Hand-over after the visit to the pneumatics maker

They make air components on their own lines and sell to builders of clamping and feeding machines. Missing from their range is a compact double-acting air cylinder, 25 mm bore by 40 mm stroke (+1/0), with a double clevis kit packed beside it. They plan 20,000 a year. They will pay for tooling that this volume carries, and want cylinder and kit together to cost no more than EUR 12 to make.

What the machines ask:
- Lift 12 kg at 0.5 MPa, in either direction, arriving at up to 120 mm/s. With 0.7 kg of moving mass in all, up to 500 mm/s. The machine has throttles, and it guides the load.
- Filtered, oil-free air, 0.05 to 1.0 MPa. It must still move unloaded at the lowest pressure. Proof pressure is 1.5 MPa.
- Clean indoor use, 5 to 60 °C.

What it must fit:
- Two M6 threads at each end, 40 mm apart, with 10 mm of full thread.
- A female M6 thread in the rod, 12 mm deep, held by a 10 mm spanner 4.5 mm thick while the load is screwed on.
- Two M5 ports on one side, for gasket fittings with studs up to 4 mm long.
- 4 mm round-groove position switches, fitted from the port side or the opposite side.
- A machine lug for the clevis: 10 mm thick, 10 mm hole, 12 mm end radius, swinging 90 degrees each way. Users want to choose between two pin directions, square to each other.

Room and mass:
- Cylinder within 58 x 46 mm across and 86 mm long, retracted. The clevis behind it may use 58 x 58 mm.
- At most 110 mm from clevis pin to retracted rod tip.
- Cylinder at most 270 g without the kit.

Their service people change the moving seals and the front seal with hand tools, from the rod end, with the rear still bolted down.

**Design reasoning**

**What 25 mm of bore gives**

The bore has 491 mm² behind the piston. A 12 mm rod leaves 378 mm² in front. At 0.5 MPa that is 245 N out and 189 N in, against 118 N for 12 kg. At 1 MPa the figures double to 491 N and 378 N, which the rod, the clevis and their fastenings must carry.

The end of stroke is harder. 12 kg at 120 mm/s carries 0.086 J, and 0.7 kg at 500 mm/s carries 0.088 J. I design the stops for 0.09 J. Metal on metal, I estimate a blow of 2.9 kN, or 3.4 kN with full air pressure. That would load the root of the swaged rear lip with up to 140 MPa, about twice the handbook fatigue strength of 6063-T6. It would be likely to crack in time, and the air could then throw the rear plate out.

So a 2.6 mm ring of 90 Shore rubber softens each stop. I estimate its stiffness at 1.5 kN/mm, still to be measured. At 1 MPa, with the weight of 12 kg helping, 496 N drives the piston into the rear stop and 609 N into the front one. With the 0.09 J, the peaks are:
- Rear: 496 + √(496² + 2 x 1500 x 90) = 1210 N.
- Front: 609 + √(609² + 2 x 1500 x 90) = 1410 N.

That brings the lip's root down to about 50 MPa. Even a ring twice as stiff would keep the rear peak at 1.4 kN. At rest at 1 MPa, the two rings together give way by (491 + 378) / 1500 = 0.6 mm. The collar also shifts 0.2 to 0.4 mm against its retaining ring, so the stroke grows from 40.3 mm to between 41.1 and 41.3 mm, over the 41 mm allowed. At 0.5 MPa the rings give half as much, and it stays within 40.8 to 41.0 mm. Rings twice as stiff would hold it to that at 1 MPa too. Both rings are the same moulding. On a plain rod the front one could creep, so it snaps into a groove 0.4 mm deep, beyond the rod seal's reach. The tapered side of the rear one locks into an undercut pocket in the piston.

**Threads beside the bore, not behind it**

Separate end caps would each need about 14 mm to hold a drilled M6 hole. With 40.3 mm of travel, a 15.1 mm piston set, 4 mm for the bumpers and 5 mm of rod, that makes 92.4 mm, over the 86 mm limit. So the M6 holes run beside the bore in a one-piece body, 76.5 mm long, or 81.5 mm with the rod.

The section is a 40 mm square stood on its corner, with the bolts in the two side corners. Left whole it would be 52 mm both ways, too much for the 46 mm side. I cut the top corner to a port flat and the bottom one to a flat with a narrow rail. That gives 52.0 x 41.2 mm.

Each of those two sides carries two 4.2 mm switch grooves with 3.2 mm mouths. An extrusion die forms them along the whole length at no machining cost, so the price aim settles on extruded 6063-T6 rather than a milled block. In steel the body alone would exceed the 270 g limit. The wall between bore and rail groove is 3.5 mm, and proof pressure stresses it to 1.5 x 12.5 / 3.5 = 5.4 MPa. The bore is honed and hard anodised.

**One end closed for good**

The bore runs right through, so that it can be honed along its whole length, but service needs only the front. A retaining ring at the rear would also fit the length, but it costs a ring and an internal groove. Instead, a ring punch swages the body's rim over a coined 5052-H32 plate. The plate's 30 degree bevel lets the lip thicken toward its root, where it has π x 27 x 1.36 = 115 mm². The rear stop's 1.2 kN shears it at 11 MPa. An O-ring on the plate's spigot seals it.

At the front, a turned 6061-T6 collar sits in a 27 mm seat behind a DIN 472 ring. The front stop's 1.4 kN bears on the groove's side, about 61 mm², at 23 MPa. The collar ends 0.6 mm behind the mounting face, so air pressure cannot push it against the user's plate. Its 21 mm nose is wider than the opening between the ring's lugs, so the ring cannot go in over a reversed collar.

**A piston in two halves round a magnet**

The switches need a magnet. A one-piece piston could not take a closed ring, so piston and spacer are separate turned parts with a 24 x 17 x 4 mm ferrite ring between them. Both are aluminium and the rod is stainless 304, so nothing strongly magnetic lies against the ring to shunt its field.

A nut would hold the stack, but it needs length and locking. Instead the rod's spigot ends in a tube, flared into a countersink in the piston. The 304 is ductile enough to flare and needs no plating against rust. The tube has 30 mm² of section, so the front-stop blow pulls it at 47 MPa. The flare bears on 36 mm² of piston at 39 MPa.

**Starting from a stop**

Greased flat faces can seal against each other and keep air off the piston. If the collar stopped on the full 21 mm of its nose, air would reach π/4 x (25² - 21²) = 145 mm², or 72 N at 0.5 MPa. That cannot lift 118 N. So each bumper's face is only 18 mm across, and four notches, 4 mm wide, let air through it. If the rest of the face seals:
- Front: it covers 93 mm² and leaves 285 mm², or 142 N.
- Rear: it covers 103 mm² and leaves 388 mm², or 194 N.

Load and an estimated 12 N of friction take 130 N.

**Air, bearings and seals**

Each M5 port opens into the bore through a 2 mm passage, outside the piston seal's travel. At 500 mm/s the air in it moves at 491 / 3.14 x 0.5 = 78 m/s, far below the speed of sound. The rear port extends the rod and the front port retracts it. There is no cable or hose in the product.

The rod runs in the collar's anodised bore, and the piston set's lands run in the body. The machine guides the load, so I leave out a bush and a wear ring. The seals are bought NBR parts, which suit 5 to 60 °C: a two-way piston seal, a U-cup on the rod and three O-rings. Grease put in at assembly serves the oil-free air.

The spanner flats end in 30 degree ramps. The seal rides up them at assembly. In use they stay clear of its lips. They start 0.5 mm outside the seal, but at the hardest rear stop the bumper gives 0.8 mm and the collar up to 0.4 mm, which brings them up to 0.7 mm under the seal's heel. Wear there is to be checked when the stops are cycled.

**A clevis that fits two ways**

The body offers only two threads. Four 6.6 mm holes on a 40 mm circle let either diagonal of the clevis meet them, which turns the pin by 90 degrees. The kit holds four M6 x 14 screws, and this joint uses two.

The pin sits 20 mm behind the cylinder. The fork's floor is 14 mm from the pin, so the 12 mm lug end clears it by 2 mm. Milling the clevis from a 40 x 40 x 30 mm block would turn most of the steel into chips, so it is cold forged in C10C and only the base, fork and holes are machined. The C45 pin, held by two DIN 471 rings, is sheared at only 1410 / (2 x 77) = 9 MPa even if a whole stop blow reaches it. Its diameter follows the lug.

**Assembly and service**

1. Stretch the gasket onto the rear plate, seat the plate and swage the rim.
2. Stack spacer, magnet, O-ring and piston on the rod, flare its end, and fit both bumpers and the piston seal.
3. Push this set into the greased bore from the front.
4. Fit the collar with its two seals, then the retaining ring. Test for leaks and stroke.
5. Put the pin and its rings in the clevis, and pack it with the screws.

Taking out the front ring frees the collar and then the piston, and with them the rod seal, collar gasket, piston seal and both bumpers.

**Check against the brief**

- Bore and stroke: the bore is met, 25 mm. The stroke is 40.3 mm, or an estimated 40.8 to 41.0 mm under 0.5 MPa, which touches the 41 mm limit and leaves nothing for part tolerances or a softer ring. At 1 MPa it is not met by estimate, at 41.1 to 41.3 mm. Before release the bumpers must be measured and made stiffer, and the travel between the stops shortened once the tolerances are added up.
- Room: met, 52.0 x 41.2 x 81.5 mm of 58 x 46 x 86 mm. The clevis is 51.6 mm across its corners, of 58 mm.
- Pin to rod tip: met, 101.5 mm of 110 mm.
- Mass: estimated at 243 to 258 g; to be weighed.
- Lifting 12 kg: to be tested. The running force is ample both ways, but the front stop leaves only 12 N to spare if its faces seal.
- Moving at 0.05 MPa: to be tested. The front stop leaves 14 N against about 12 N of friction. If this start or the loaded one fails, the bumper's notches must be wider.
- Both speed and load pairs: within 0.09 J. By estimate the bumpers keep the swaged lip at 50 MPa, under its fatigue strength of about 70 MPa; lasting use is to be tested.
- Working and proof pressure: low stresses by calculation; to be tested. The wall under the port drillings is 0.6 mm at its thinnest.
- Threads, ports, spanner, lug swing and both pin directions: met. Full thread reaches 10 mm deep in the body, 12 mm in the rod and 4.5 mm in the ports, for 4 mm studs. The spanner's 4.5 mm finds 4.7 mm of flat. The 10 mm lug has a 10.3 mm gap and keeps its 2 mm above the floor through the swing.
- Switches: the grooves fit; sensing is to be tested.
- Temperature: NBR suits 5 to 60 °C, but the bumpers' stiffness and the friction are still to be measured at both ends of that range.
- Service from the rod end: met. The rear gasket and the O-ring inside the piston cannot be replaced.
- Cost: not costed, so the EUR 12 for cylinder and kit isn't shown; all parts and assembly must be priced at 20,000 a year before release. The extruded body, swaged plate, flared rod and forged clevis serve it; the two bumpers and their mould add to it.

The swaged lip remains a weak spot. Its estimated 50 MPa is less than a third below the fatigue strength, which the handbook gives for smooth, uncoated metal and not for a swaged, anodised rim, and if it cracked, the air could throw the plate out. Before release, samples of the lip must be cycled with the bumpers in place, and the bumpers checked for stiffness, wear and hold. The rear plate, about 2.2 mm thick beside its pad, bends under the same blows and is cycled with it. The flared rod end, at an estimated 190 MPa locally, goes through the same test. A front-stop blow that reaches the clevis in full would bend its base at about 88 MPa, also to be tested. An unthrottled 12 kg load is outside the rating. Without a bush, wear ring or wiper, the cylinder also suits only guided loads in clean places.

design.py (build123d, millimetres) builds the pieces and their assembly, and ends with product, the parts list, where each made piece names the folder of its shop programs. Its other words: bodies: what moves as one, the first standing still; joins: how the copies of a body hold; joints: a tree, each at 0 in the pose drawn; flexible: thin and springy; stops: copies that meet at the end of a range; order: each copy with the way it comes from, and how far; show: about six seconds of the product at work; stands: false if it is held, hung or bolted down; mounted: what a wall, door or bench holds; set: formed after fitting; beside: lies by the product; part_of: the larger machine; yearly: how many are made in a year; spec: the ratings, loads, sizes and flows of such a product; drives: what moves each axis; tools: tool points with their payload.

FILE: design.py
"""Compact double-acting air cylinder, 25 mm bore x 40 mm stroke, with its double clevis kit."""
import math

from build123d import *


# The cylinder's pieces lie along Z, which runs from the rear toward the rod end.
BORE = 25
STROKE = 40
TRAVEL = STROKE + 0.3  # between the stops; the stroke's tolerance is +1 / 0
PLAY = 0.05  # in reamed bores, off the shaft
EDGE = 0.3  # broken edges
LEAD_ANGLE = 30  # the ramps that seals pass
LEAD_SLOPE = math.tan(math.radians(LEAD_ANGLE))
TAP_LEAD = 1.5  # pitches that a tap runs on past the full thread
DRILL_POINT = 140

# Body section: X along the bolt diagonal, Y toward the ports
BODY_FLATS = 40
BODY_LENGTH = 36.5 + STROKE
CORNER_R = 5.5
PORT_FLAT = 20.2
BACK_FLAT = 14.6
RAIL_WIDTH = 14
RAIL_TOP = 21
FIN_R = 0.6
LIP_R = 0.3
GROOVE_D = 4.2  # takes the 4 mm round-groove position switches
GROOVE_MOUTH = 3.2
GROOVE_BLEND = 1  # from the round of a groove into its mouth
GROOVE_Y = 17.9
PORT_GROOVE_PITCH = 12
RAIL_GROOVE_PITCH = 5.5

# Mounting holes, ISO metric M6 x 1
MOUNT_SPACING = 40
MOUNT_THREAD = 6
MOUNT_PITCH = 1
MOUNT_SINK = 7.2
MOUNT_DEPTH = 10  # full thread
MOUNT_TAPPED = MOUNT_DEPTH + TAP_LEAD * MOUNT_PITCH
MOUNT_DRILLED = 14

# Ports ISO 16030 M5 x 0.8 for gasket fittings with studs up to 4 long, on the land between two grooves
PORT_THREAD = 5
PORT_PITCH = 0.8
PORT_SINK = 5.4
PORT_DEPTH = 4.5  # full thread
PORT_TAPPED = PORT_DEPTH + TAP_LEAD * PORT_PITCH
PORT_DRILLED = PORT_TAPPED + TAP_LEAD * PORT_PITCH
PORT_PASSAGE = 2
REAR_PORT_Z = 5.5
FRONT_PORT_Z = BODY_LENGTH - 11

# Rear closure: the body's rim is swaged onto the bevel of a coined plate, so that the lip thickens toward its root
SWAGE_D = 29.6
SWAGE_DEPTH = 0.5
SWAGE_LIP_D = 25.4
SWAGE_STOCK = 0.4  # the rim stands so high above the face before it is swaged
SWAGE_ROOT_R = 0.7
PLATE_Z = 1.4
DISH_D = 24.4
DISH_VALLEY_D = 15
DISH_DEPTH = 1.2
DISH_CROWN_D = 12
DISH_CROWN_DEPTH = 0.4
DISH_BLEND = 1.5
SEAT_D = 27  # for the plate and for the collar
PLATE_PLAY = 0.15  # room for the coined rim and both coats
PLATE_RIM = 1.4
PLATE_BEVEL = 30  # degrees from the face, under the lip
PLATE_BEVEL_R = 0.6
PLATE_THICK = 4  # over the pad that takes the piston's knock
PLATE_PAD_D = 18
PLATE_GASKET_BORE = 23
PLATE_SPIGOT_D = 23.7  # stretches the gasket by 3%, which keeps it on while the plate goes in
PLATE_EDGE_R = 0.2
SMALL_CORD = 1  # O-rings of plate and piston
SQUEEZE = 0.2  # share of an O-ring's cord
GLAND_WIDTH = 1.3  # for the small cord
GLAND_LEAD = 0.5  # opens wider than the O-ring that enters
PLATE_GLAND_D = PLATE_SPIGOT_D + 2 * SMALL_CORD * (1 - SQUEEZE)
PLATE_D = SEAT_D - PLATE_PLAY
PLATE_STEP = PLATE_RIM + GLAND_WIDTH
PLATE_SEAT_Z = PLATE_Z + PLATE_RIM
BEVEL_SLOPE = math.tan(math.radians(PLATE_BEVEL))
SWAGE_ROOT_Z = PLATE_Z + (SEAT_D - SWAGE_LIP_D) / 2 * BEVEL_SLOPE

# Bumpers: one snaps into a groove in the rod, the other is locked into the piston's pocket
BUMPER_BORE = 11
BUMPER_GROOVE_D = 11.2  # at the rod's shoulder, where the rod seal never comes
BUMPER_D = 20
BUMPER_FACE_D = 18
BUMPER_THICK = 2.6
BUMPER_PROUD = 1.4  # of the piston; more than the hardest stop squeezes it
BUMPER_NOTCH = 4  # lets air reach the piston's face
BUMPER_NOTCH_DEPTH = 0.5

# Piston
PISTON_Z = PLATE_Z + PLATE_THICK + BUMPER_PROUD
PISTON_PLAY = 0.15  # its lands run greased in the hard-anodised bore
PISTON_D = BORE - PISTON_PLAY
PISTON_LENGTH = 8.1
PISTON_BOSS_D = 21.6
PISTON_BOSS = 1.4
PISTON_LAND = 2
PISTON_GROOVE_D = 19
PISTON_GROOVE_WIDTH = 2.6
PISTON_SEAL_WIDTH = 2.2
PISTON_SEAL_GRIP = 0.25  # each side, on the bore and on the groove's root
RIVET_POCKET_D = 19.8  # at its floor, undercut to hold the rear bumper
RIVET_POCKET_MOUTH_D = 18.9
RIVET_POCKET = BUMPER_THICK - BUMPER_PROUD
RIVET_D = 10.5  # of the 90 degree countersink, and of the rod's end that is flared into it
RIVET_BEND_R = 1
SPIGOT_BORE = 8
RIVET_SINK = (RIVET_D - SPIGOT_BORE) / 2
SPIGOT_D = SPIGOT_BORE - PLAY
PISTON_GLAND_D = SPIGOT_D + 2 * SMALL_CORD * (1 - SQUEEZE)

# Spacer, and the magnet that position switches sense through the wall
SPACER_Z = PISTON_Z + PISTON_LENGTH
SPACER_LENGTH = 7
MAGNET_D = 24
MAGNET_BORE = 17
MAGNET_THICK = 4
MAGNET_PLAY = 0.2
SPACER_HUB_D = MAGNET_BORE - MAGNET_PLAY
SPACER_HUB = MAGNET_THICK + MAGNET_PLAY
SPACER_SINK = 0.5

# Rod, with its origin at the shoulder and an ISO metric M6 x 1 end
ROD_Z = SPACER_Z + SPACER_LENGTH
ROD_BORE = 12
ROD_D = ROD_BORE - PLAY
ROD_OUT = 5
ROD_LENGTH = BODY_LENGTH + ROD_OUT - ROD_Z
ROD_TIP_CHAMFER = 0.5
ROD_FLATS = 10  # for a 10 mm spanner
ROD_FLAT_LENGTH = 5.5  # 4.7 is flat, for a spanner 4.5 thick; the ramps stay clear of the rod seal's lips
ROD_RAMP_R = 3
ROD_THREAD = 6
ROD_PITCH = 1
ROD_SINK = 6.6
ROD_THREAD_DEPTH = 12
ROD_TAPPED = ROD_THREAD_DEPTH + TAP_LEAD * ROD_PITCH
ROD_DRILLED = 16
SPIGOT_LENGTH = SPACER_LENGTH + PISTON_LENGTH - RIVET_POCKET - RIVET_SINK
RIVET_BORE = 5  # the spigot's end is hollow, so that it flares under a force that the piston bears
RIVET_FLOOR = 1  # the hollow runs so far past the countersink
RIVET_FLOOR_Z = RIVET_FLOOR - SPIGOT_LENGTH
RIVET_RIM = 1.2  # the wall at the rim, as flared
RIVET_STOCK = 2.3  # the straight length that gives the flare

# Collar, with its origin at the nose that stops the piston
COLLAR_Z = ROD_Z + BUMPER_THICK + TRAVEL
COLLAR_PLAY = 0.1  # in its seat and behind its ring, with room for both coats
COLLAR_D = SEAT_D - COLLAR_PLAY
COLLAR_SETBACK = 0.6  # behind the mounting face; air pushes the collar out against its ring by 0.2 to 0.4
COLLAR_LENGTH = BODY_LENGTH - COLLAR_SETBACK - COLLAR_Z
COLLAR_BOSS_D = 18
COLLAR_NOSE_D = 21  # too wide for the retaining ring, so a reversed collar cannot be locked in
COLLAR_NOSE = 3.5
COLLAR_STOP_D = 19  # meets the whole face of the front bumper
COLLAR_STOP = 1
COLLAR_FLANGE = 4.7
COLLAR_LAND = 1
COLLAR_CORD = 1.5
COLLAR_GASKET_BORE = 24.5
COLLAR_GROOVE_D = SEAT_D - 2 * COLLAR_CORD * (1 - SQUEEZE)
COLLAR_GROOVE_WIDTH = 1.9
COLLAR_SEAT_Z = COLLAR_Z + COLLAR_NOSE
ROD_BEARING = 6
ROD_GROOVE_D = 16
ROD_GROOVE_WIDTH = 3
ROD_SEAL_WIDTH = 2.6
ROD_SEAL_HEEL = 1.2
ROD_SEAL_LIP = 0.7
ROD_SEAL_GRIP = 0.25
BORE_LEAD = 0.8  # at the mouths of the seat and of the bore

# Retaining ring DIN 472 27 x 1.2 and its groove, 2.1 from the face
RING_Z = COLLAR_SEAT_Z + COLLAR_FLANGE + COLLAR_PLAY
RING_GROOVE_D = 28.4
RING_GROOVE_WIDTH = 1.3
RING_THICK = 1.2
RING_BACK = 2.9
RING_LUG = 3.8
RING_EYE = 2
RING_GAP = 7

# Double clevis, standing on its base with the pin along X
BASE_SIDE = 40
BASE_THICK = 5
BASE_R = 6
BOLT_HOLE = 6.6  # ISO 273 medium clearance for M6
BOSS_D = 24
BOSS_TOP = 30
BOSS_CHAMFER = 4
BOSS_ROOT_R = 0.8
FORK_GAP = 10.3  # for a 10 mm lug
FORK_WIDTH = 20
FORK_FLOOR = 6
PIN_HEIGHT = 20
PIN_BORE = 10

# Clevis pin, 10 d9 once plated, with two rings DIN 471 10 x 1
PIN_PLAY = 0.07
PIN_D = PIN_BORE - PIN_PLAY
PIN_LENGTH = 25.6
PIN_CHAMFER = 0.5
PIN_GROOVE_D = 9.6
PIN_GROOVE_WIDTH = 1.15
PIN_GROOVE_AT = FORK_WIDTH / 2 + 0.1
CLIP_THICK = 1
CLIP_BACK = 1.8
CLIP_LUG = 3.3
CLIP_EYE = 1.5
CLIP_GAP = 1.5

# Socket screws ISO 4762 M6 x 14
SCREW_LENGTH = 14
SCREW_HEAD_D = 10
SCREW_HEAD = 6
SCREW_SOCKET = 5
SCREW_SOCKET_DEPTH = 3.3
SCREW_CHAMFER = 0.6

BODY_TURN = 45
CLEVIS_AT = (76, 8.5)
CLEVIS_TURN = 2
LYING_SCREWS = [(53.5, 39, -90), (64.5, 34.5, 18), (91, 35.5, 194)]
SCREW_LEAN = 6

MOUNT_HOLES = [(side * MOUNT_SPACING / 2, 0) for side in (-1, 1)]
BOLT_SQUARE = MOUNT_SPACING / math.sqrt(2)  # either diagonal of the clevis meets the body's two threads
BOLT_HOLES = [(x * BOLT_SQUARE / 2, y * BOLT_SQUARE / 2) for x, y in ((1, 1), (-1, 1), (-1, -1), (1, -1))]
UNDERSIDE = Plane((0, 0, 0), x_dir=(1, 0, 0), z_dir=(0, 0, -1))


def half_section(*corners):
    """A sketch to revolve about Z, through corners given as (diameter, z)."""
    with BuildSketch(Plane.XZ, mode=Mode.PRIVATE) as section:
        with BuildLine():
            Polyline([(d / 2, z) for d, z in corners], close=True)
        make_face()
    return section.sketch


def band(inner_d, outer_d, z, width):
    """The section of a plain ring or groove that starts at z."""
    return half_section((inner_d, z), (outer_d, z), (outer_d, z + width), (inner_d, z + width))


def lead_in(d, z, depth):
    """The section of the ramp at a bore's mouth; depth is negative where the bore runs toward -Z."""
    return half_section((0, z), (d + 2 * abs(depth) * LEAD_SLOPE, z), (d, z + depth), (0, z + depth))


def rims(builder, *circles):
    """The round edges about Z at the given (diameter, z)."""
    return [edge for edge in builder.edges().filter_by(GeomType.CIRCLE) for d, z in circles
            if abs(edge.radius - d / 2) < 1e-4 and (edge.arc_center - Vector(0, 0, z)).length < 1e-4]


def point_length(drill_d):
    return drill_d / 2 / math.tan(math.radians(DRILL_POINT / 2))


def tapped_hole(thread, pitch, sink, depth, drilled, pointed=True):
    """A countersunk blind thread with its tap drill, from the origin toward -Z."""
    core = thread - pitch
    with BuildPart(mode=Mode.PRIVATE) as hole:
        revolve(half_section((0, 0), (sink, 0), (thread, (thread - sink) / 2), (thread, -depth), (core, -depth),
                             (core, -drilled), (0, -drilled - point_length(core) * pointed)), Axis.Z)
    return hole.part


def body_section():
    """The outline of the extrusion, without its bore."""
    with BuildSketch(mode=Mode.PRIVATE) as section:
        RectangleRounded(BODY_FLATS, BODY_FLATS, CORNER_R, rotation=45)
        with Locations((0, -BACK_FLAT)):
            Rectangle(2 * BODY_FLATS, BACK_FLAT + PORT_FLAT, align=(Align.CENTER, Align.MIN), mode=Mode.INTERSECT)
        Rectangle(RAIL_WIDTH, RAIL_TOP, align=(Align.CENTER, Align.MAX))
        for y, pitch, outward in ((GROOVE_Y, PORT_GROOVE_PITCH, Align.MIN), (-GROOVE_Y, RAIL_GROOVE_PITCH, Align.MAX)):
            with Locations((-pitch / 2, y), (pitch / 2, y)):
                Circle(GROOVE_D / 2, mode=Mode.SUBTRACT)
                Rectangle(GROOVE_MOUTH, GROOVE_D, align=(Align.CENTER, outward), mode=Mode.SUBTRACT)
        throat = GROOVE_Y + math.sqrt(GROOVE_D ** 2 - GROOVE_MOUTH ** 2) / 2
        fillet([corner for corner in section.vertices() if abs(abs(corner.Y) - throat) < 1e-4], GROOVE_BLEND)
        fillet(section.vertices().group_by(Axis.Y)[0], FIN_R)
        fillet(section.vertices().group_by(Axis.Y)[-1], LIP_R)
        fillet([corner for corner in section.vertices() if abs(corner.Y + BACK_FLAT) < 1e-4], LIP_R)
    return section.sketch


def make_body(swaged=True):
    mount = tapped_hole(MOUNT_THREAD, MOUNT_PITCH, MOUNT_SINK, MOUNT_TAPPED, MOUNT_DRILLED)
    port = tapped_hole(PORT_THREAD, PORT_PITCH, PORT_SINK, PORT_TAPPED, PORT_DRILLED, pointed=False)
    with BuildPart() as body:
        extrude(body_section(), BODY_LENGTH)
        Hole(BORE / 2)
        # Front: seat for the collar and groove for its retaining ring
        revolve(band(0, SEAT_D, COLLAR_SEAT_Z, BODY_LENGTH - COLLAR_SEAT_Z), Axis.Z, mode=Mode.SUBTRACT)
        revolve(band(0, RING_GROOVE_D, RING_Z, RING_GROOVE_WIDTH), Axis.Z, mode=Mode.SUBTRACT)
        revolve(lead_in(SEAT_D, BODY_LENGTH, -BORE_LEAD), Axis.Z, mode=Mode.SUBTRACT)
        revolve(lead_in(SEAT_D, RING_Z, -GLAND_LEAD), Axis.Z, mode=Mode.SUBTRACT)
        revolve(lead_in(BORE, COLLAR_SEAT_Z, -BORE_LEAD), Axis.Z, mode=Mode.SUBTRACT)
        # Rear: seat for the plate and gland for its gasket
        revolve(band(0, SEAT_D, 0, PLATE_SEAT_Z), Axis.Z, mode=Mode.SUBTRACT)
        revolve(band(0, PLATE_GLAND_D, PLATE_SEAT_Z, GLAND_WIDTH), Axis.Z, mode=Mode.SUBTRACT)
        revolve(lead_in(PLATE_GLAND_D, PLATE_SEAT_Z, GLAND_LEAD), Axis.Z, mode=Mode.SUBTRACT)
        if swaged:
            # The ring punch sinks the rim and moves its metal inward, as a lip over the plate
            revolve(band(0, SWAGE_D, 0, SWAGE_DEPTH), Axis.Z, mode=Mode.SUBTRACT)
            revolve(half_section((SWAGE_LIP_D, SWAGE_DEPTH), (SEAT_D, SWAGE_DEPTH), (SEAT_D, SWAGE_ROOT_Z), (SWAGE_LIP_D, PLATE_Z)), Axis.Z)
            fillet(rims(body, (SEAT_D, SWAGE_ROOT_Z)), SWAGE_ROOT_R)
        else:
            revolve(half_section((SEAT_D, 0), (SWAGE_D, 0), (SEAT_D, -SWAGE_STOCK)), Axis.Z)
            revolve(lead_in(SEAT_D, -SWAGE_STOCK, EDGE), Axis.Z, mode=Mode.SUBTRACT)
        with Locations(Plane.XY.offset(BODY_LENGTH), UNDERSIDE):
            with Locations(MOUNT_HOLES):
                add(mount, mode=Mode.SUBTRACT)
        with Locations([Plane((0, PORT_FLAT, z), z_dir=(0, 1, 0)) for z in (REAR_PORT_Z, FRONT_PORT_Z)]):
            add(port, mode=Mode.SUBTRACT)
            Hole(PORT_PASSAGE / 2, PORT_FLAT)
    return body.part


def plate_section():
    """Dished outside, with a low crown in the middle; the pad inside stops the piston."""
    with BuildSketch(Plane.XZ, mode=Mode.PRIVATE) as section:
        with BuildLine():
            dish = FilletPolyline((0, DISH_CROWN_DEPTH), (DISH_CROWN_D / 2, DISH_CROWN_DEPTH), (DISH_VALLEY_D / 2, DISH_DEPTH),
                                  (DISH_D / 2, 0), (SWAGE_LIP_D / 2, 0), radius=DISH_BLEND)
            bevel = FilletPolyline(dish @ 1, (PLATE_D / 2, (PLATE_D - SWAGE_LIP_D) / 2 * BEVEL_SLOPE),
                                   (PLATE_D / 2, PLATE_RIM - 2 * PLATE_EDGE_R), radius=PLATE_BEVEL_R)
            FilletPolyline(bevel @ 1, (PLATE_D / 2, PLATE_RIM), (PLATE_SPIGOT_D / 2, PLATE_RIM),
                           (PLATE_SPIGOT_D / 2, PLATE_STEP), (PLATE_PAD_D / 2 + PLATE_THICK - PLATE_STEP, PLATE_STEP),
                           (PLATE_PAD_D / 2, PLATE_THICK), (0, PLATE_THICK), radius=PLATE_EDGE_R)
            Line((0, PLATE_THICK), dish @ 0)
        make_face()
    return section.sketch


def make_rear_plate():
    with BuildPart() as plate:
        revolve(plate_section(), Axis.Z)
    return plate.part


def make_piston():
    with BuildPart() as piston:
        revolve(band(SPIGOT_BORE, PISTON_D, PISTON_BOSS, PISTON_LENGTH - PISTON_BOSS), Axis.Z)
        # The boss holds the rear bumper; the room round it lets air reach the piston's face
        revolve(band(SPIGOT_BORE, PISTON_BOSS_D, 0, PISTON_BOSS), Axis.Z)
        revolve(band(PISTON_GROOVE_D, BORE, PISTON_BOSS + PISTON_LAND, PISTON_GROOVE_WIDTH), Axis.Z, mode=Mode.SUBTRACT)
        # Pocket for the bumper, and countersink for the rod's flared end
        revolve(half_section((0, 0), (RIVET_POCKET_MOUTH_D, 0), (RIVET_POCKET_D, RIVET_POCKET), (0, RIVET_POCKET)), Axis.Z,
                mode=Mode.SUBTRACT)
        chamfer(rims(piston, (SPIGOT_BORE, RIVET_POCKET)), RIVET_SINK)
        fillet(rims(piston, (SPIGOT_BORE, RIVET_POCKET + RIVET_SINK)), RIVET_BEND_R)
        revolve(band(0, PISTON_GLAND_D, PISTON_LENGTH - GLAND_WIDTH, GLAND_WIDTH), Axis.Z, mode=Mode.SUBTRACT)
        revolve(lead_in(PISTON_GLAND_D, PISTON_LENGTH, -GLAND_LEAD), Axis.Z, mode=Mode.SUBTRACT)
        chamfer(rims(piston, (PISTON_D, PISTON_BOSS), (PISTON_D, PISTON_LENGTH), (PISTON_BOSS_D, 0),
                     (SPIGOT_BORE, PISTON_LENGTH - GLAND_WIDTH)), EDGE)
    return piston.part


def make_spacer():
    with BuildPart() as spacer:
        revolve(band(SPIGOT_BORE, SPACER_HUB_D, 0, SPACER_HUB), Axis.Z)
        # The flange is the piston's front land and backs the front bumper
        revolve(band(SPIGOT_BORE, PISTON_D, SPACER_HUB, SPACER_LENGTH - SPACER_HUB), Axis.Z)
        chamfer(rims(spacer, (SPACER_HUB_D, 0), (PISTON_D, SPACER_HUB), (PISTON_D, SPACER_LENGTH)), EDGE)
        chamfer(rims(spacer, (SPIGOT_BORE, SPACER_LENGTH)), SPACER_SINK)
    return spacer.part


def rod_flat():
    """Corners (y, z) of the cut for one spanner flat, with the ramp that the rod seal rides up."""
    foot = ROD_LENGTH - ROD_FLAT_LENGTH
    return [(ROD_FLATS / 2, ROD_LENGTH), (ROD_FLATS / 2, foot), (ROD_BORE / 2, foot - (ROD_BORE - ROD_FLATS) / 2 / LEAD_SLOPE)]


def flare_section():
    """The rod's hollow end, spread into the piston's countersink."""
    rim_z, rim = -SPIGOT_LENGTH - RIVET_SINK, RIVET_RIM / math.sqrt(2)
    with BuildSketch(Plane.XZ, mode=Mode.PRIVATE) as section:
        with BuildLine():
            outer, inner = [FilletPolyline((d / 2, RIVET_FLOOR_Z), (d / 2, z + r - d / 2), (r, z), radius=RIVET_BEND_R)
                            for d, r, z in ((SPIGOT_D, RIVET_D / 2, rim_z), (RIVET_BORE, RIVET_D / 2 - rim, rim_z - rim))]
            Line(outer @ 0, inner @ 0)
            Line(outer @ 1, inner @ 1)
        make_face()
    return section.sketch


def make_rod(riveted=True):
    thread = tapped_hole(ROD_THREAD, ROD_PITCH, ROD_SINK, ROD_TAPPED, ROD_DRILLED)
    with BuildPart() as rod:
        revolve(band(0, ROD_D, 0, ROD_LENGTH), Axis.Z)
        chamfer(rims(rod, (ROD_D, ROD_LENGTH)), ROD_TIP_CHAMFER)
        # Groove that holds the front bumper
        revolve(band(BUMPER_GROOVE_D, ROD_BORE, 0, BUMPER_THICK), Axis.Z, mode=Mode.SUBTRACT)
        chamfer(rims(rod, (ROD_D, BUMPER_THICK)), EDGE / 2)
        revolve(half_section((0, 0), (SPIGOT_D, 0), (SPIGOT_D, RIVET_FLOOR_Z), (RIVET_BORE, RIVET_FLOOR_Z),
                             (0, RIVET_FLOOR_Z + point_length(RIVET_BORE))), Axis.Z)
        if riveted:
            revolve(flare_section(), Axis.Z)
        else:
            revolve(band(RIVET_BORE, SPIGOT_D, -SPIGOT_LENGTH - RIVET_STOCK, RIVET_STOCK + RIVET_FLOOR), Axis.Z)
            chamfer(rims(rod, (SPIGOT_D, -SPIGOT_LENGTH - RIVET_STOCK)), EDGE)
        with BuildSketch(Plane.YZ):
            with BuildLine():
                flat = FilletPolyline(rod_flat(), radius=ROD_RAMP_R)
                Polyline(flat @ 1, (ROD_BORE / 2, ROD_LENGTH), flat @ 0)
            make_face()
            mirror(about=Plane.YZ)
        extrude(amount=ROD_D, both=True, mode=Mode.SUBTRACT)
        with Locations((0, 0, ROD_LENGTH)):
            add(thread, mode=Mode.SUBTRACT)
    return rod.part


def make_collar():
    with BuildPart() as collar:
        # The hub is the rod's bearing; the room round its stop ring lets air reach the piston's face
        revolve(band(ROD_BORE, COLLAR_BOSS_D, COLLAR_STOP, COLLAR_LENGTH - COLLAR_STOP), Axis.Z)
        revolve(band(ROD_BORE, COLLAR_NOSE_D, COLLAR_STOP, COLLAR_NOSE - COLLAR_STOP), Axis.Z)
        revolve(band(ROD_BORE, COLLAR_STOP_D, 0, COLLAR_STOP), Axis.Z)
        revolve(band(ROD_BORE, COLLAR_D, COLLAR_NOSE, COLLAR_FLANGE), Axis.Z)
        revolve(band(COLLAR_GROOVE_D, SEAT_D, COLLAR_NOSE + COLLAR_LAND, COLLAR_GROOVE_WIDTH), Axis.Z, mode=Mode.SUBTRACT)
        revolve(band(0, ROD_GROOVE_D, ROD_BEARING, ROD_GROOVE_WIDTH), Axis.Z, mode=Mode.SUBTRACT)
        chamfer(rims(collar, (COLLAR_D, COLLAR_NOSE), (COLLAR_D, COLLAR_NOSE + COLLAR_FLANGE), (COLLAR_NOSE_D, COLLAR_STOP),
                     (COLLAR_STOP_D, 0), (COLLAR_BOSS_D, COLLAR_LENGTH), (ROD_BORE, 0), (ROD_BORE, COLLAR_LENGTH)), EDGE)
    return collar.part


def make_clevis():
    with BuildPart() as clevis:
        with BuildSketch():
            RectangleRounded(BASE_SIDE, BASE_SIDE, BASE_R)
        extrude(amount=BASE_THICK)
        revolve(band(0, BOSS_D, BASE_THICK, BOSS_TOP - BASE_THICK), Axis.Z)
        chamfer(rims(clevis, (BOSS_D, BOSS_TOP)), BOSS_CHAMFER)
        fillet(rims(clevis, (BOSS_D, BASE_THICK)), BOSS_ROOT_R)
        # The gap between the ears, and the flats that the pin's rings bear on
        with BuildSketch(Plane.XY.offset(FORK_FLOOR)):
            Rectangle(BASE_SIDE, BASE_SIDE)
            Rectangle(FORK_WIDTH, BASE_SIDE, mode=Mode.SUBTRACT)
            Rectangle(FORK_GAP, BASE_SIDE)
        extrude(amount=BOSS_TOP, mode=Mode.SUBTRACT)
        with Locations(Plane.XY.offset(BASE_THICK), UNDERSIDE):
            with Locations(BOLT_HOLES):
                CounterSinkHole(BOLT_HOLE / 2, BOLT_HOLE / 2 + EDGE, BASE_THICK, counter_sink_angle=90)
        for side in (-1, 1):
            with Locations(Plane((side * FORK_WIDTH / 2, 0, PIN_HEIGHT), z_dir=(side, 0, 0))):
                CounterSinkHole(PIN_BORE / 2, PIN_BORE / 2 + EDGE, FORK_WIDTH / 2, counter_sink_angle=90)
    return clevis.part


def make_clevis_pin():
    with BuildPart() as pin:
        Cylinder(PIN_D / 2, PIN_LENGTH)
        chamfer(pin.edges().filter_by(GeomType.CIRCLE), PIN_CHAMFER)
        for z in (PIN_GROOVE_AT, -PIN_GROOVE_AT - PIN_GROOVE_WIDTH):
            revolve(band(PIN_GROOVE_D, PIN_BORE, z, PIN_GROOVE_WIDTH), Axis.Z, mode=Mode.SUBTRACT)
    return pin.part


# Bought parts; seals are drawn unsqueezed, and the moulded ones with a typical section

def make_o_ring(bore, cord):
    with BuildPart() as ring:
        Torus((bore + cord) / 2, cord / 2)
    return ring.part


def make_piston_seal():
    """Two round beads that meet in a waist: it seals both ways."""
    inner = (PISTON_GROOVE_D + PISTON_SEAL_WIDTH) / 2 - PISTON_SEAL_GRIP
    outer = (BORE - PISTON_SEAL_WIDTH) / 2 + PISTON_SEAL_GRIP
    with BuildPart() as seal:
        with BuildSketch(Plane.XZ):
            with Locations((inner, 0), (outer, 0)):
                Circle(PISTON_SEAL_WIDTH / 2)
        revolve(axis=Axis.Z)
    return seal.part


def make_rod_seal():
    """A U-cup with its lips at z = 0, toward the pressure."""
    inner, outer = ROD_BORE - 2 * ROD_SEAL_GRIP, ROD_GROOVE_D + 2 * ROD_SEAL_GRIP
    with BuildPart() as seal:
        revolve(half_section((inner, 0), (outer, 0), (ROD_GROOVE_D, ROD_SEAL_WIDTH), (ROD_BORE, ROD_SEAL_WIDTH)), Axis.Z)
        revolve(half_section((inner + 2 * ROD_SEAL_LIP, 0), (outer - 2 * ROD_SEAL_LIP, 0),
                             ((inner + outer) / 2, ROD_SEAL_WIDTH - ROD_SEAL_HEEL)), Axis.Z, mode=Mode.SUBTRACT)
    return seal.part


def make_bumper():
    """A ring with a tapered side, its notched face at the top."""
    with BuildPart() as bumper:
        revolve(half_section((BUMPER_BORE, 0), (BUMPER_D, 0), (BUMPER_FACE_D, BUMPER_THICK), (BUMPER_BORE, BUMPER_THICK)), Axis.Z)
        with BuildSketch(Plane.XY.offset(BUMPER_THICK)):
            Rectangle(BUMPER_D, BUMPER_NOTCH)
            Rectangle(BUMPER_NOTCH, BUMPER_D)
        extrude(amount=-BUMPER_NOTCH_DEPTH, mode=Mode.SUBTRACT)
    return bumper.part


def make_magnet():
    with BuildPart() as magnet:
        revolve(band(MAGNET_BORE, MAGNET_D, 0, MAGNET_THICK), Axis.Z)
        chamfer(magnet.edges().filter_by(GeomType.CIRCLE), EDGE)
    return magnet.part


def make_retaining_ring():
    root, taper = RING_GROOVE_D / 2, RING_BACK / 4
    eye_circle = root - RING_LUG / 2
    with BuildPart() as ring:
        with BuildSketch():
            Circle(root)
            with Locations((0, taper)):
                Circle(root - RING_BACK + taper, mode=Mode.SUBTRACT)
            eyes = [(side * (RING_GAP + RING_LUG) / 2, math.sqrt(eye_circle ** 2 - ((RING_GAP + RING_LUG) / 2) ** 2)) for side in (-1, 1)]
            with Locations(eyes):
                Circle(RING_LUG / 2 + EDGE)
                Circle(RING_EYE / 2, mode=Mode.SUBTRACT)
            Circle(root, mode=Mode.INTERSECT)
            Rectangle(RING_GAP, RING_GROOVE_D, align=(Align.CENTER, Align.MIN), mode=Mode.SUBTRACT)
        extrude(amount=RING_THICK)
    return ring.part


def make_pin_ring():
    root, taper = PIN_GROOVE_D / 2, CLIP_BACK / 4
    eye_circle = root + CLIP_LUG / 2 - EDGE
    with BuildPart() as ring:
        with BuildSketch():
            with Locations((0, -taper)):
                Circle(root + CLIP_BACK - taper)
            eyes = [(side * (CLIP_GAP + CLIP_LUG) / 2, math.sqrt(eye_circle ** 2 - (CLIP_GAP / 2) ** 2)) for side in (-1, 1)]
            with Locations(eyes):
                Circle(CLIP_LUG / 2 + EDGE / 2)
                Circle(CLIP_EYE / 2, mode=Mode.SUBTRACT)
            Circle(root, mode=Mode.SUBTRACT)
            Rectangle(CLIP_GAP, PIN_GROOVE_D, align=(Align.CENTER, Align.MIN), mode=Mode.SUBTRACT)
        extrude(amount=CLIP_THICK)
    return ring.part


def make_screw():
    with BuildPart() as screw:
        revolve(band(0, SCREW_HEAD_D, 0, SCREW_HEAD), Axis.Z)
        revolve(band(0, MOUNT_THREAD, -SCREW_LENGTH, SCREW_LENGTH), Axis.Z)
        chamfer(rims(screw, (SCREW_HEAD_D, SCREW_HEAD), (MOUNT_THREAD, -SCREW_LENGTH)), SCREW_CHAMFER)
        with BuildSketch(Plane.XY.offset(SCREW_HEAD)):
            RegularPolygon(SCREW_SOCKET / 2, 6, major_radius=False)
        extrude(amount=-SCREW_SOCKET_DEPTH, mode=Mode.SUBTRACT)
    return screw.part


CYLINDER = Pos(0, 0, BODY_LENGTH + ROD_OUT) * Rot(0, 0, BODY_TURN) * Rot(0, 180, 0)
CLEVIS = Pos(*CLEVIS_AT) * Rot(0, 0, CLEVIS_TURN)
PIN = CLEVIS * Pos(0, 0, PIN_HEIGHT) * Rot(0, 90, 0) * Rot(0, 0, -90)


def along(z):
    """A place on the cylinder's axis, z from the rear face."""
    return CYLINDER * Pos(0, 0, z)


def lying(x, y, heading):
    droop = math.atan((SCREW_HEAD_D - MOUNT_THREAD) / 2 / (SCREW_LENGTH - SCREW_CHAMFER))
    return Pos(x, y, SCREW_HEAD_D / 2 * math.cos(droop)) * Rot(0, 0, heading) * Rot(0, math.degrees(droop) - 90, 0)


def leaning(x, y):
    lean = math.radians(SCREW_LEAN)
    tip = Pos(x + BASE_THICK / 2 * math.tan(lean), y, (MOUNT_THREAD / 2 - SCREW_CHAMFER) * math.sin(lean))
    return CLEVIS * tip * Rot(0, -SCREW_LEAN, 0) * Pos(0, 0, SCREW_LENGTH)


def point(place, *offset):
    return list((place * Pos(*offset)).position)


if __name__ == "__main__":
    screw, pin_ring, bumper = make_screw(), make_pin_ring(), make_bumper()
    assembly = Compound(children=[
        along(0) * make_body(),  # Body-1
        along(PLATE_Z) * make_rear_plate(),  # Rear plate-1
        along(PLATE_SEAT_Z + GLAND_WIDTH / 2) * make_o_ring(PLATE_SPIGOT_D, SMALL_CORD),  # Plate gasket-1
        along(COLLAR_Z) * make_collar(),  # Collar-1
        along(COLLAR_SEAT_Z + COLLAR_LAND + COLLAR_GROOVE_WIDTH / 2) * make_o_ring(COLLAR_GASKET_BORE, COLLAR_CORD),  # Collar gasket-1
        along(COLLAR_Z + ROD_BEARING + ROD_GROOVE_WIDTH - ROD_SEAL_WIDTH) * make_rod_seal(),  # Rod seal-1
        along(RING_Z) * make_retaining_ring(),  # Retaining ring-1
        along(ROD_Z) * make_rod(),  # Rod-1
        along(SPACER_Z) * make_spacer(),  # Spacer-1
        along(SPACER_Z + MAGNET_PLAY) * make_magnet(),  # Magnet-1
        along(SPACER_Z - GLAND_WIDTH / 2) * make_o_ring(SPIGOT_BORE, SMALL_CORD),  # Piston gasket-1
        along(PISTON_Z) * make_piston(),  # Piston-1
        along(PISTON_Z + RIVET_POCKET) * Rot(180, 0, 0) * bumper,  # Bumper-1
        along(ROD_Z) * bumper,  # Bumper-2
        along(PISTON_Z + PISTON_BOSS + PISTON_LAND + PISTON_GROOVE_WIDTH / 2) * make_piston_seal(),  # Piston seal-1
        CLEVIS * make_clevis(),  # Clevis-1
        PIN * make_clevis_pin(),  # Clevis pin-1
        *[PIN * Pos(0, 0, z) * pin_ring for z in (PIN_GROOVE_AT, -PIN_GROOVE_AT - CLIP_THICK)],  # Pin ring
        *[lying(*place) * screw for place in LYING_SCREWS],  # Screw
        leaning(*BOLT_HOLES[0]) * screw,  # Screw-4
    ])

UP, DOWN = [0, 0, 1], [0, 0, -1]
PIN_AXIS = point(Rot(0, 0, CLEVIS_TURN), 1, 0, 0)
WORKING_MPA, HIGHEST_MPA, PROOF_MPA = 0.5, 1.0, 1.5
PISTON_AREA = math.pi * BORE ** 2 / 4
PUSH = round(WORKING_MPA * PISTON_AREA)
PULL = round(WORKING_MPA * (PISTON_AREA - math.pi * ROD_BORE ** 2 / 4))
PEAK_PUSH = round(HIGHEST_MPA * PISTON_AREA)
PAYLOAD_KG = 12  # half the push
# Speed and payload are separate limits, tied by the energy that the bumpers take. The machine's exhaust throttles set the speed.
TOP_SPEED = 500
STOP_JOULES = 0.09
TOP_SPEED_KG = round(2 * STOP_JOULES / (TOP_SPEED / 1000) ** 2, 1)
PAYLOAD_SPEED = round(1000 * math.sqrt(2 * STOP_JOULES / PAYLOAD_KG), -1)
INLET_Y = PORT_FLAT - (PORT_TAPPED + PORT_DRILLED) / 2  # in the room under a fitting

product = {
    "name": "Compact air cylinder 25 x 40 with double clevis kit",
    "yearly": 20000,
    "pieces": {
        "Body": {"folder": "body", "material": "aluminium 6063-T6", "finish": "#d2d0cb matt anodised aluminium", "set": True},
        "Rear plate": {"folder": "rear_plate", "material": "aluminium 5052-H32", "finish": "#a6a29b anodised aluminium"},
        "Collar": {"folder": "collar", "material": "aluminium 6061-T6", "finish": "anodised aluminium"},
        "Rod": {"folder": "rod", "material": "stainless steel 304", "finish": "stainless steel", "set": True},
        "Piston": {"folder": "piston", "material": "aluminium 6061-T6", "finish": "aluminium"},
        "Spacer": {"folder": "spacer", "material": "aluminium 6061-T6", "finish": "aluminium"},
        "Clevis": {"folder": "clevis", "material": "cold-heading steel C10C", "finish": "nickel"},
        "Clevis pin": {"folder": "clevis_pin", "material": "steel C45", "finish": "zinc steel"},
        "Plate gasket": {"bought": f"ORING {PLATE_GASKET_BORE}x{SMALL_CORD}", "material": "rubber NBR"},  # drawn stretched on its spigot
        "Collar gasket": {"bought": f"ORING {COLLAR_GASKET_BORE}x{COLLAR_CORD}", "material": "rubber NBR"},
        "Piston gasket": {"bought": f"ORING {SPIGOT_BORE}x{SMALL_CORD}", "material": "rubber NBR"},
        "Piston seal": {"bought": f"double-acting pneumatic piston seal NBR {BORE} x {PISTON_GROOVE_D} x {PISTON_SEAL_WIDTH}",
                        "material": "rubber NBR", "finish": "black rubber"},
        "Rod seal": {"bought": f"pneumatic U-cup rod seal NBR {ROD_BORE} x {ROD_GROOVE_D} x {ROD_SEAL_WIDTH}",
                     "material": "rubber NBR", "finish": "black rubber"},
        "Magnet": {"bought": f"bonded ferrite ring magnet {MAGNET_D} x {MAGNET_BORE} x {MAGNET_THICK}, poled axially",
                   "material": "ferrite", "finish": "dark grey plastic", "grams": 3.3},
        "Bumper": {"bought": f"moulded bumper ring NBR 90 Shore A {BUMPER_BORE} x {BUMPER_D} x {BUMPER_THICK}, notched",
                   "material": "rubber NBR", "finish": "black rubber"},
        "Retaining ring": {"bought": f"internal retaining ring DIN 472 {SEAT_D} x {RING_THICK}",
                           "material": "spring steel", "finish": "blackened steel", "flexible": True},
        "Pin ring": {"bought": f"external retaining ring DIN 471 {PIN_BORE} x {CLIP_THICK}",
                     "material": "spring steel", "finish": "zinc steel", "flexible": True},
        "Screw": {"bought": f"ISO4762 M{MOUNT_THREAD}x{SCREW_LENGTH}", "finish": "zinc steel"},
    },
    # A machine holds either end, most often the body. Here it holds the rod by its thread, and the stroke raises the body.
    "bodies": {
        # All that stands still: the rod with its piston and, apart from it, the loose clevis
        "still": ["Rod-1", "Spacer-1", "Magnet-1", "Piston gasket-1", "Piston-1", "Piston seal-1", "Bumper-1", "Bumper-2", "Clevis-1"],
        "body": ["Body-1", "Rear plate-1", "Plate gasket-1", "Collar-1", "Collar gasket-1", "Rod seal-1", "Retaining ring-1"],
        "pin": ["Clevis pin-1", "Pin ring-1", "Pin ring-2"],
    },
    "stands": False,
    "mounted": ["Rod-1"],
    "part_of": "clamping or feeding machine",
    "joins": [
        ["Body-1", "Rear plate-1", "stake"],  # swaged
        ["Rod-1", "Piston-1", "stake"],  # the flared end clamps piston and spacer against the shoulder
        ["Bumper-2", "Rod-1", "snap"],
        ["Retaining ring-1", "Body-1", "snap"],
        ["Pin ring-1", "Clevis pin-1", "snap"],
        ["Pin ring-2", "Clevis pin-1", "snap"],
    ],
    "joints": [
        # Piston and rod in their round bores: air drives the slide, and the turn is free all round
        {"name": "stroke", "type": "turn-slide", "on": "still", "moves": "body", "at": point(along(SPACER_Z), 0, 0, 0), "axis": UP,
         "range": {"slide": [0, TRAVEL]}},
        # The pin turns in the ears of the clevis. The kit is supplied unfitted; screwed to the rear face, it lets the cylinder swing on this pin.
        {"name": "clevis pivot", "type": "hinge", "on": "still", "moves": "pin", "at": point(PIN, 0, 0, 0), "axis": PIN_AXIS},
    ],
    "stops": [
        {"joint": "stroke.slide", "at": 0, "between": ["Bumper-1", "Rear plate-1"]},
        {"joint": "stroke.slide", "at": TRAVEL, "between": ["Bumper-2", "Collar-1"]},
    ],
    # The drive is the air between piston and body; rated and peak are for pushing, and the pull stands under work
    "drives": [{"joint": "stroke.slide", "by": ["Piston-1", "Body-1"], "rated": PUSH, "peak": PEAK_PUSH, "speed": TOP_SPEED, "brake": False}],
    # The load goes on the end that moves: here the rear face, and the rod's thread when the body is held
    "tools": [{"on": "Body-1", "at": point(CYLINDER, 0, 0, 0), "payload_kg": PAYLOAD_KG}],
    "beside": ["Clevis-1", "Clevis pin-1", "Pin ring-1", "Pin ring-2", "Screw-1", "Screw-2", "Screw-3", "Screw-4"],
    "order": [
        {"put": ["Body-1"]},
        {"group": "rear plate", "steps": [{"put": ["Rear plate-1"]}, {"put": ["Plate gasket-1"], "from": DOWN, "travel": 5}]},
        {"put": ["@rear plate"], "from": UP, "travel": 10},
        {"group": "piston and rod", "steps": [
            {"put": ["Rod-1"]},
            {"put": ["Spacer-1"], "from": UP, "travel": 20},
            {"put": ["Magnet-1"], "from": UP, "travel": 20},
            {"put": ["Piston gasket-1"], "from": UP, "travel": 15},
            {"put": ["Piston-1"], "from": UP, "travel": 15},
            {"put": ["Bumper-1"], "from": UP, "travel": 10},  # pressed into its pocket once the rod is flared
            {"put": ["Bumper-2"], "from": DOWN, "travel": 65},  # slid along the rod into its groove
            {"put": ["Piston seal-1"], "from": UP, "travel": 10}]},  # stretched over the land
        {"put": ["@piston and rod"], "from": DOWN, "travel": 80},
        {"group": "collar", "steps": [
            {"put": ["Collar-1"]},
            {"put": ["Rod seal-1"], "from": DOWN, "travel": 10},  # folded into its groove
            {"put": ["Collar gasket-1"], "from": UP, "travel": 10}]},
        {"put": ["@collar"], "from": DOWN, "travel": 20},
        {"put": ["Retaining ring-1"], "from": DOWN, "travel": 12},  # with pliers; taking it out frees all three service seals
        {"put": ["Clevis-1"], "from": UP, "travel": 40},
        {"put": ["Clevis pin-1"], "from": PIN_AXIS, "travel": 30},
        {"put": ["Pin ring-1"], "from": PIN_AXIS, "travel": 6},
        {"put": ["Pin ring-2"], "from": [-v for v in PIN_AXIS], "travel": 6},
        {"put": ["Screw-1", "Screw-2", "Screw-3"], "from": UP, "travel": 35},
        {"put": ["Screw-4"], "from": point(Rot(0, 0, CLEVIS_TURN) * Rot(0, -SCREW_LEAN, 0), 0, 0, 1), "travel": 35},
    ],
    "show": [
        {"move": {"stroke.slide": TRAVEL}, "seconds": 1},
        {"move": {"stroke.slide": 0}, "seconds": 1},
        {"move": {"stroke.slide": TRAVEL}, "seconds": 0.8},
        {"move": {"stroke.turn": 180, "clevis pivot": 90}, "seconds": 1.2},
        {"move": {"stroke.turn": 0, "clevis pivot": 0}, "seconds": 1.2},
        {"move": {"stroke.slide": 0}, "seconds": 0.8},
    ],
    # No electrics: the supply is air at 0.05 to 1 MPa from the machine's 5/2 valve. The rear port extends, the front port retracts.
    "spec": {
        "grams": 243,  # an estimate, for the cylinder without its kit
        "mates": [["Body-1", f"M{PORT_THREAD}"], ["Body-1", f"M{MOUNT_THREAD}"], ["Rod-1", f"M{ROD_THREAD}"], ["Clevis-1", f"PCD {MOUNT_SPACING}"]],
        "work": [{"drive": "stroke.slide", "by": "fluid", "out": "stroke.slide", "travel": STROKE, "newtons": round(PAYLOAD_KG * 9.81), "rated": force}
                 for force in (PUSH, PULL)],
        "end_stops": {"joules": STOP_JOULES, "limits": [{"kg": TOP_SPEED_KG, "speed": TOP_SPEED}, {"kg": PAYLOAD_KG, "speed": PAYLOAD_SPEED}]},
        "loads": [{"in": "Body-1", "bar": 10 * PROOF_MPA}, {"joint": "stroke.slide", "newtons": PEAK_PUSH}],
        "flows": [
            {"of": "air", "bar": 10 * HIGHEST_MPA, "bore": PORT_PASSAGE, "in": point(along(REAR_PORT_Z), 0, INLET_Y, 0),
             "out": point(along(REAR_PORT_Z), 0, -(BORE + PLATE_PAD_D) / 4, 0)},
            {"of": "air", "bar": 10 * HIGHEST_MPA, "bore": PORT_PASSAGE, "in": point(along(FRONT_PORT_Z), 0, INLET_Y, 0),
             "out": point(along(ROD_Z + STROKE / 2), 0, -(BORE + ROD_BORE) / 4, 0)},
        ],
    },
}
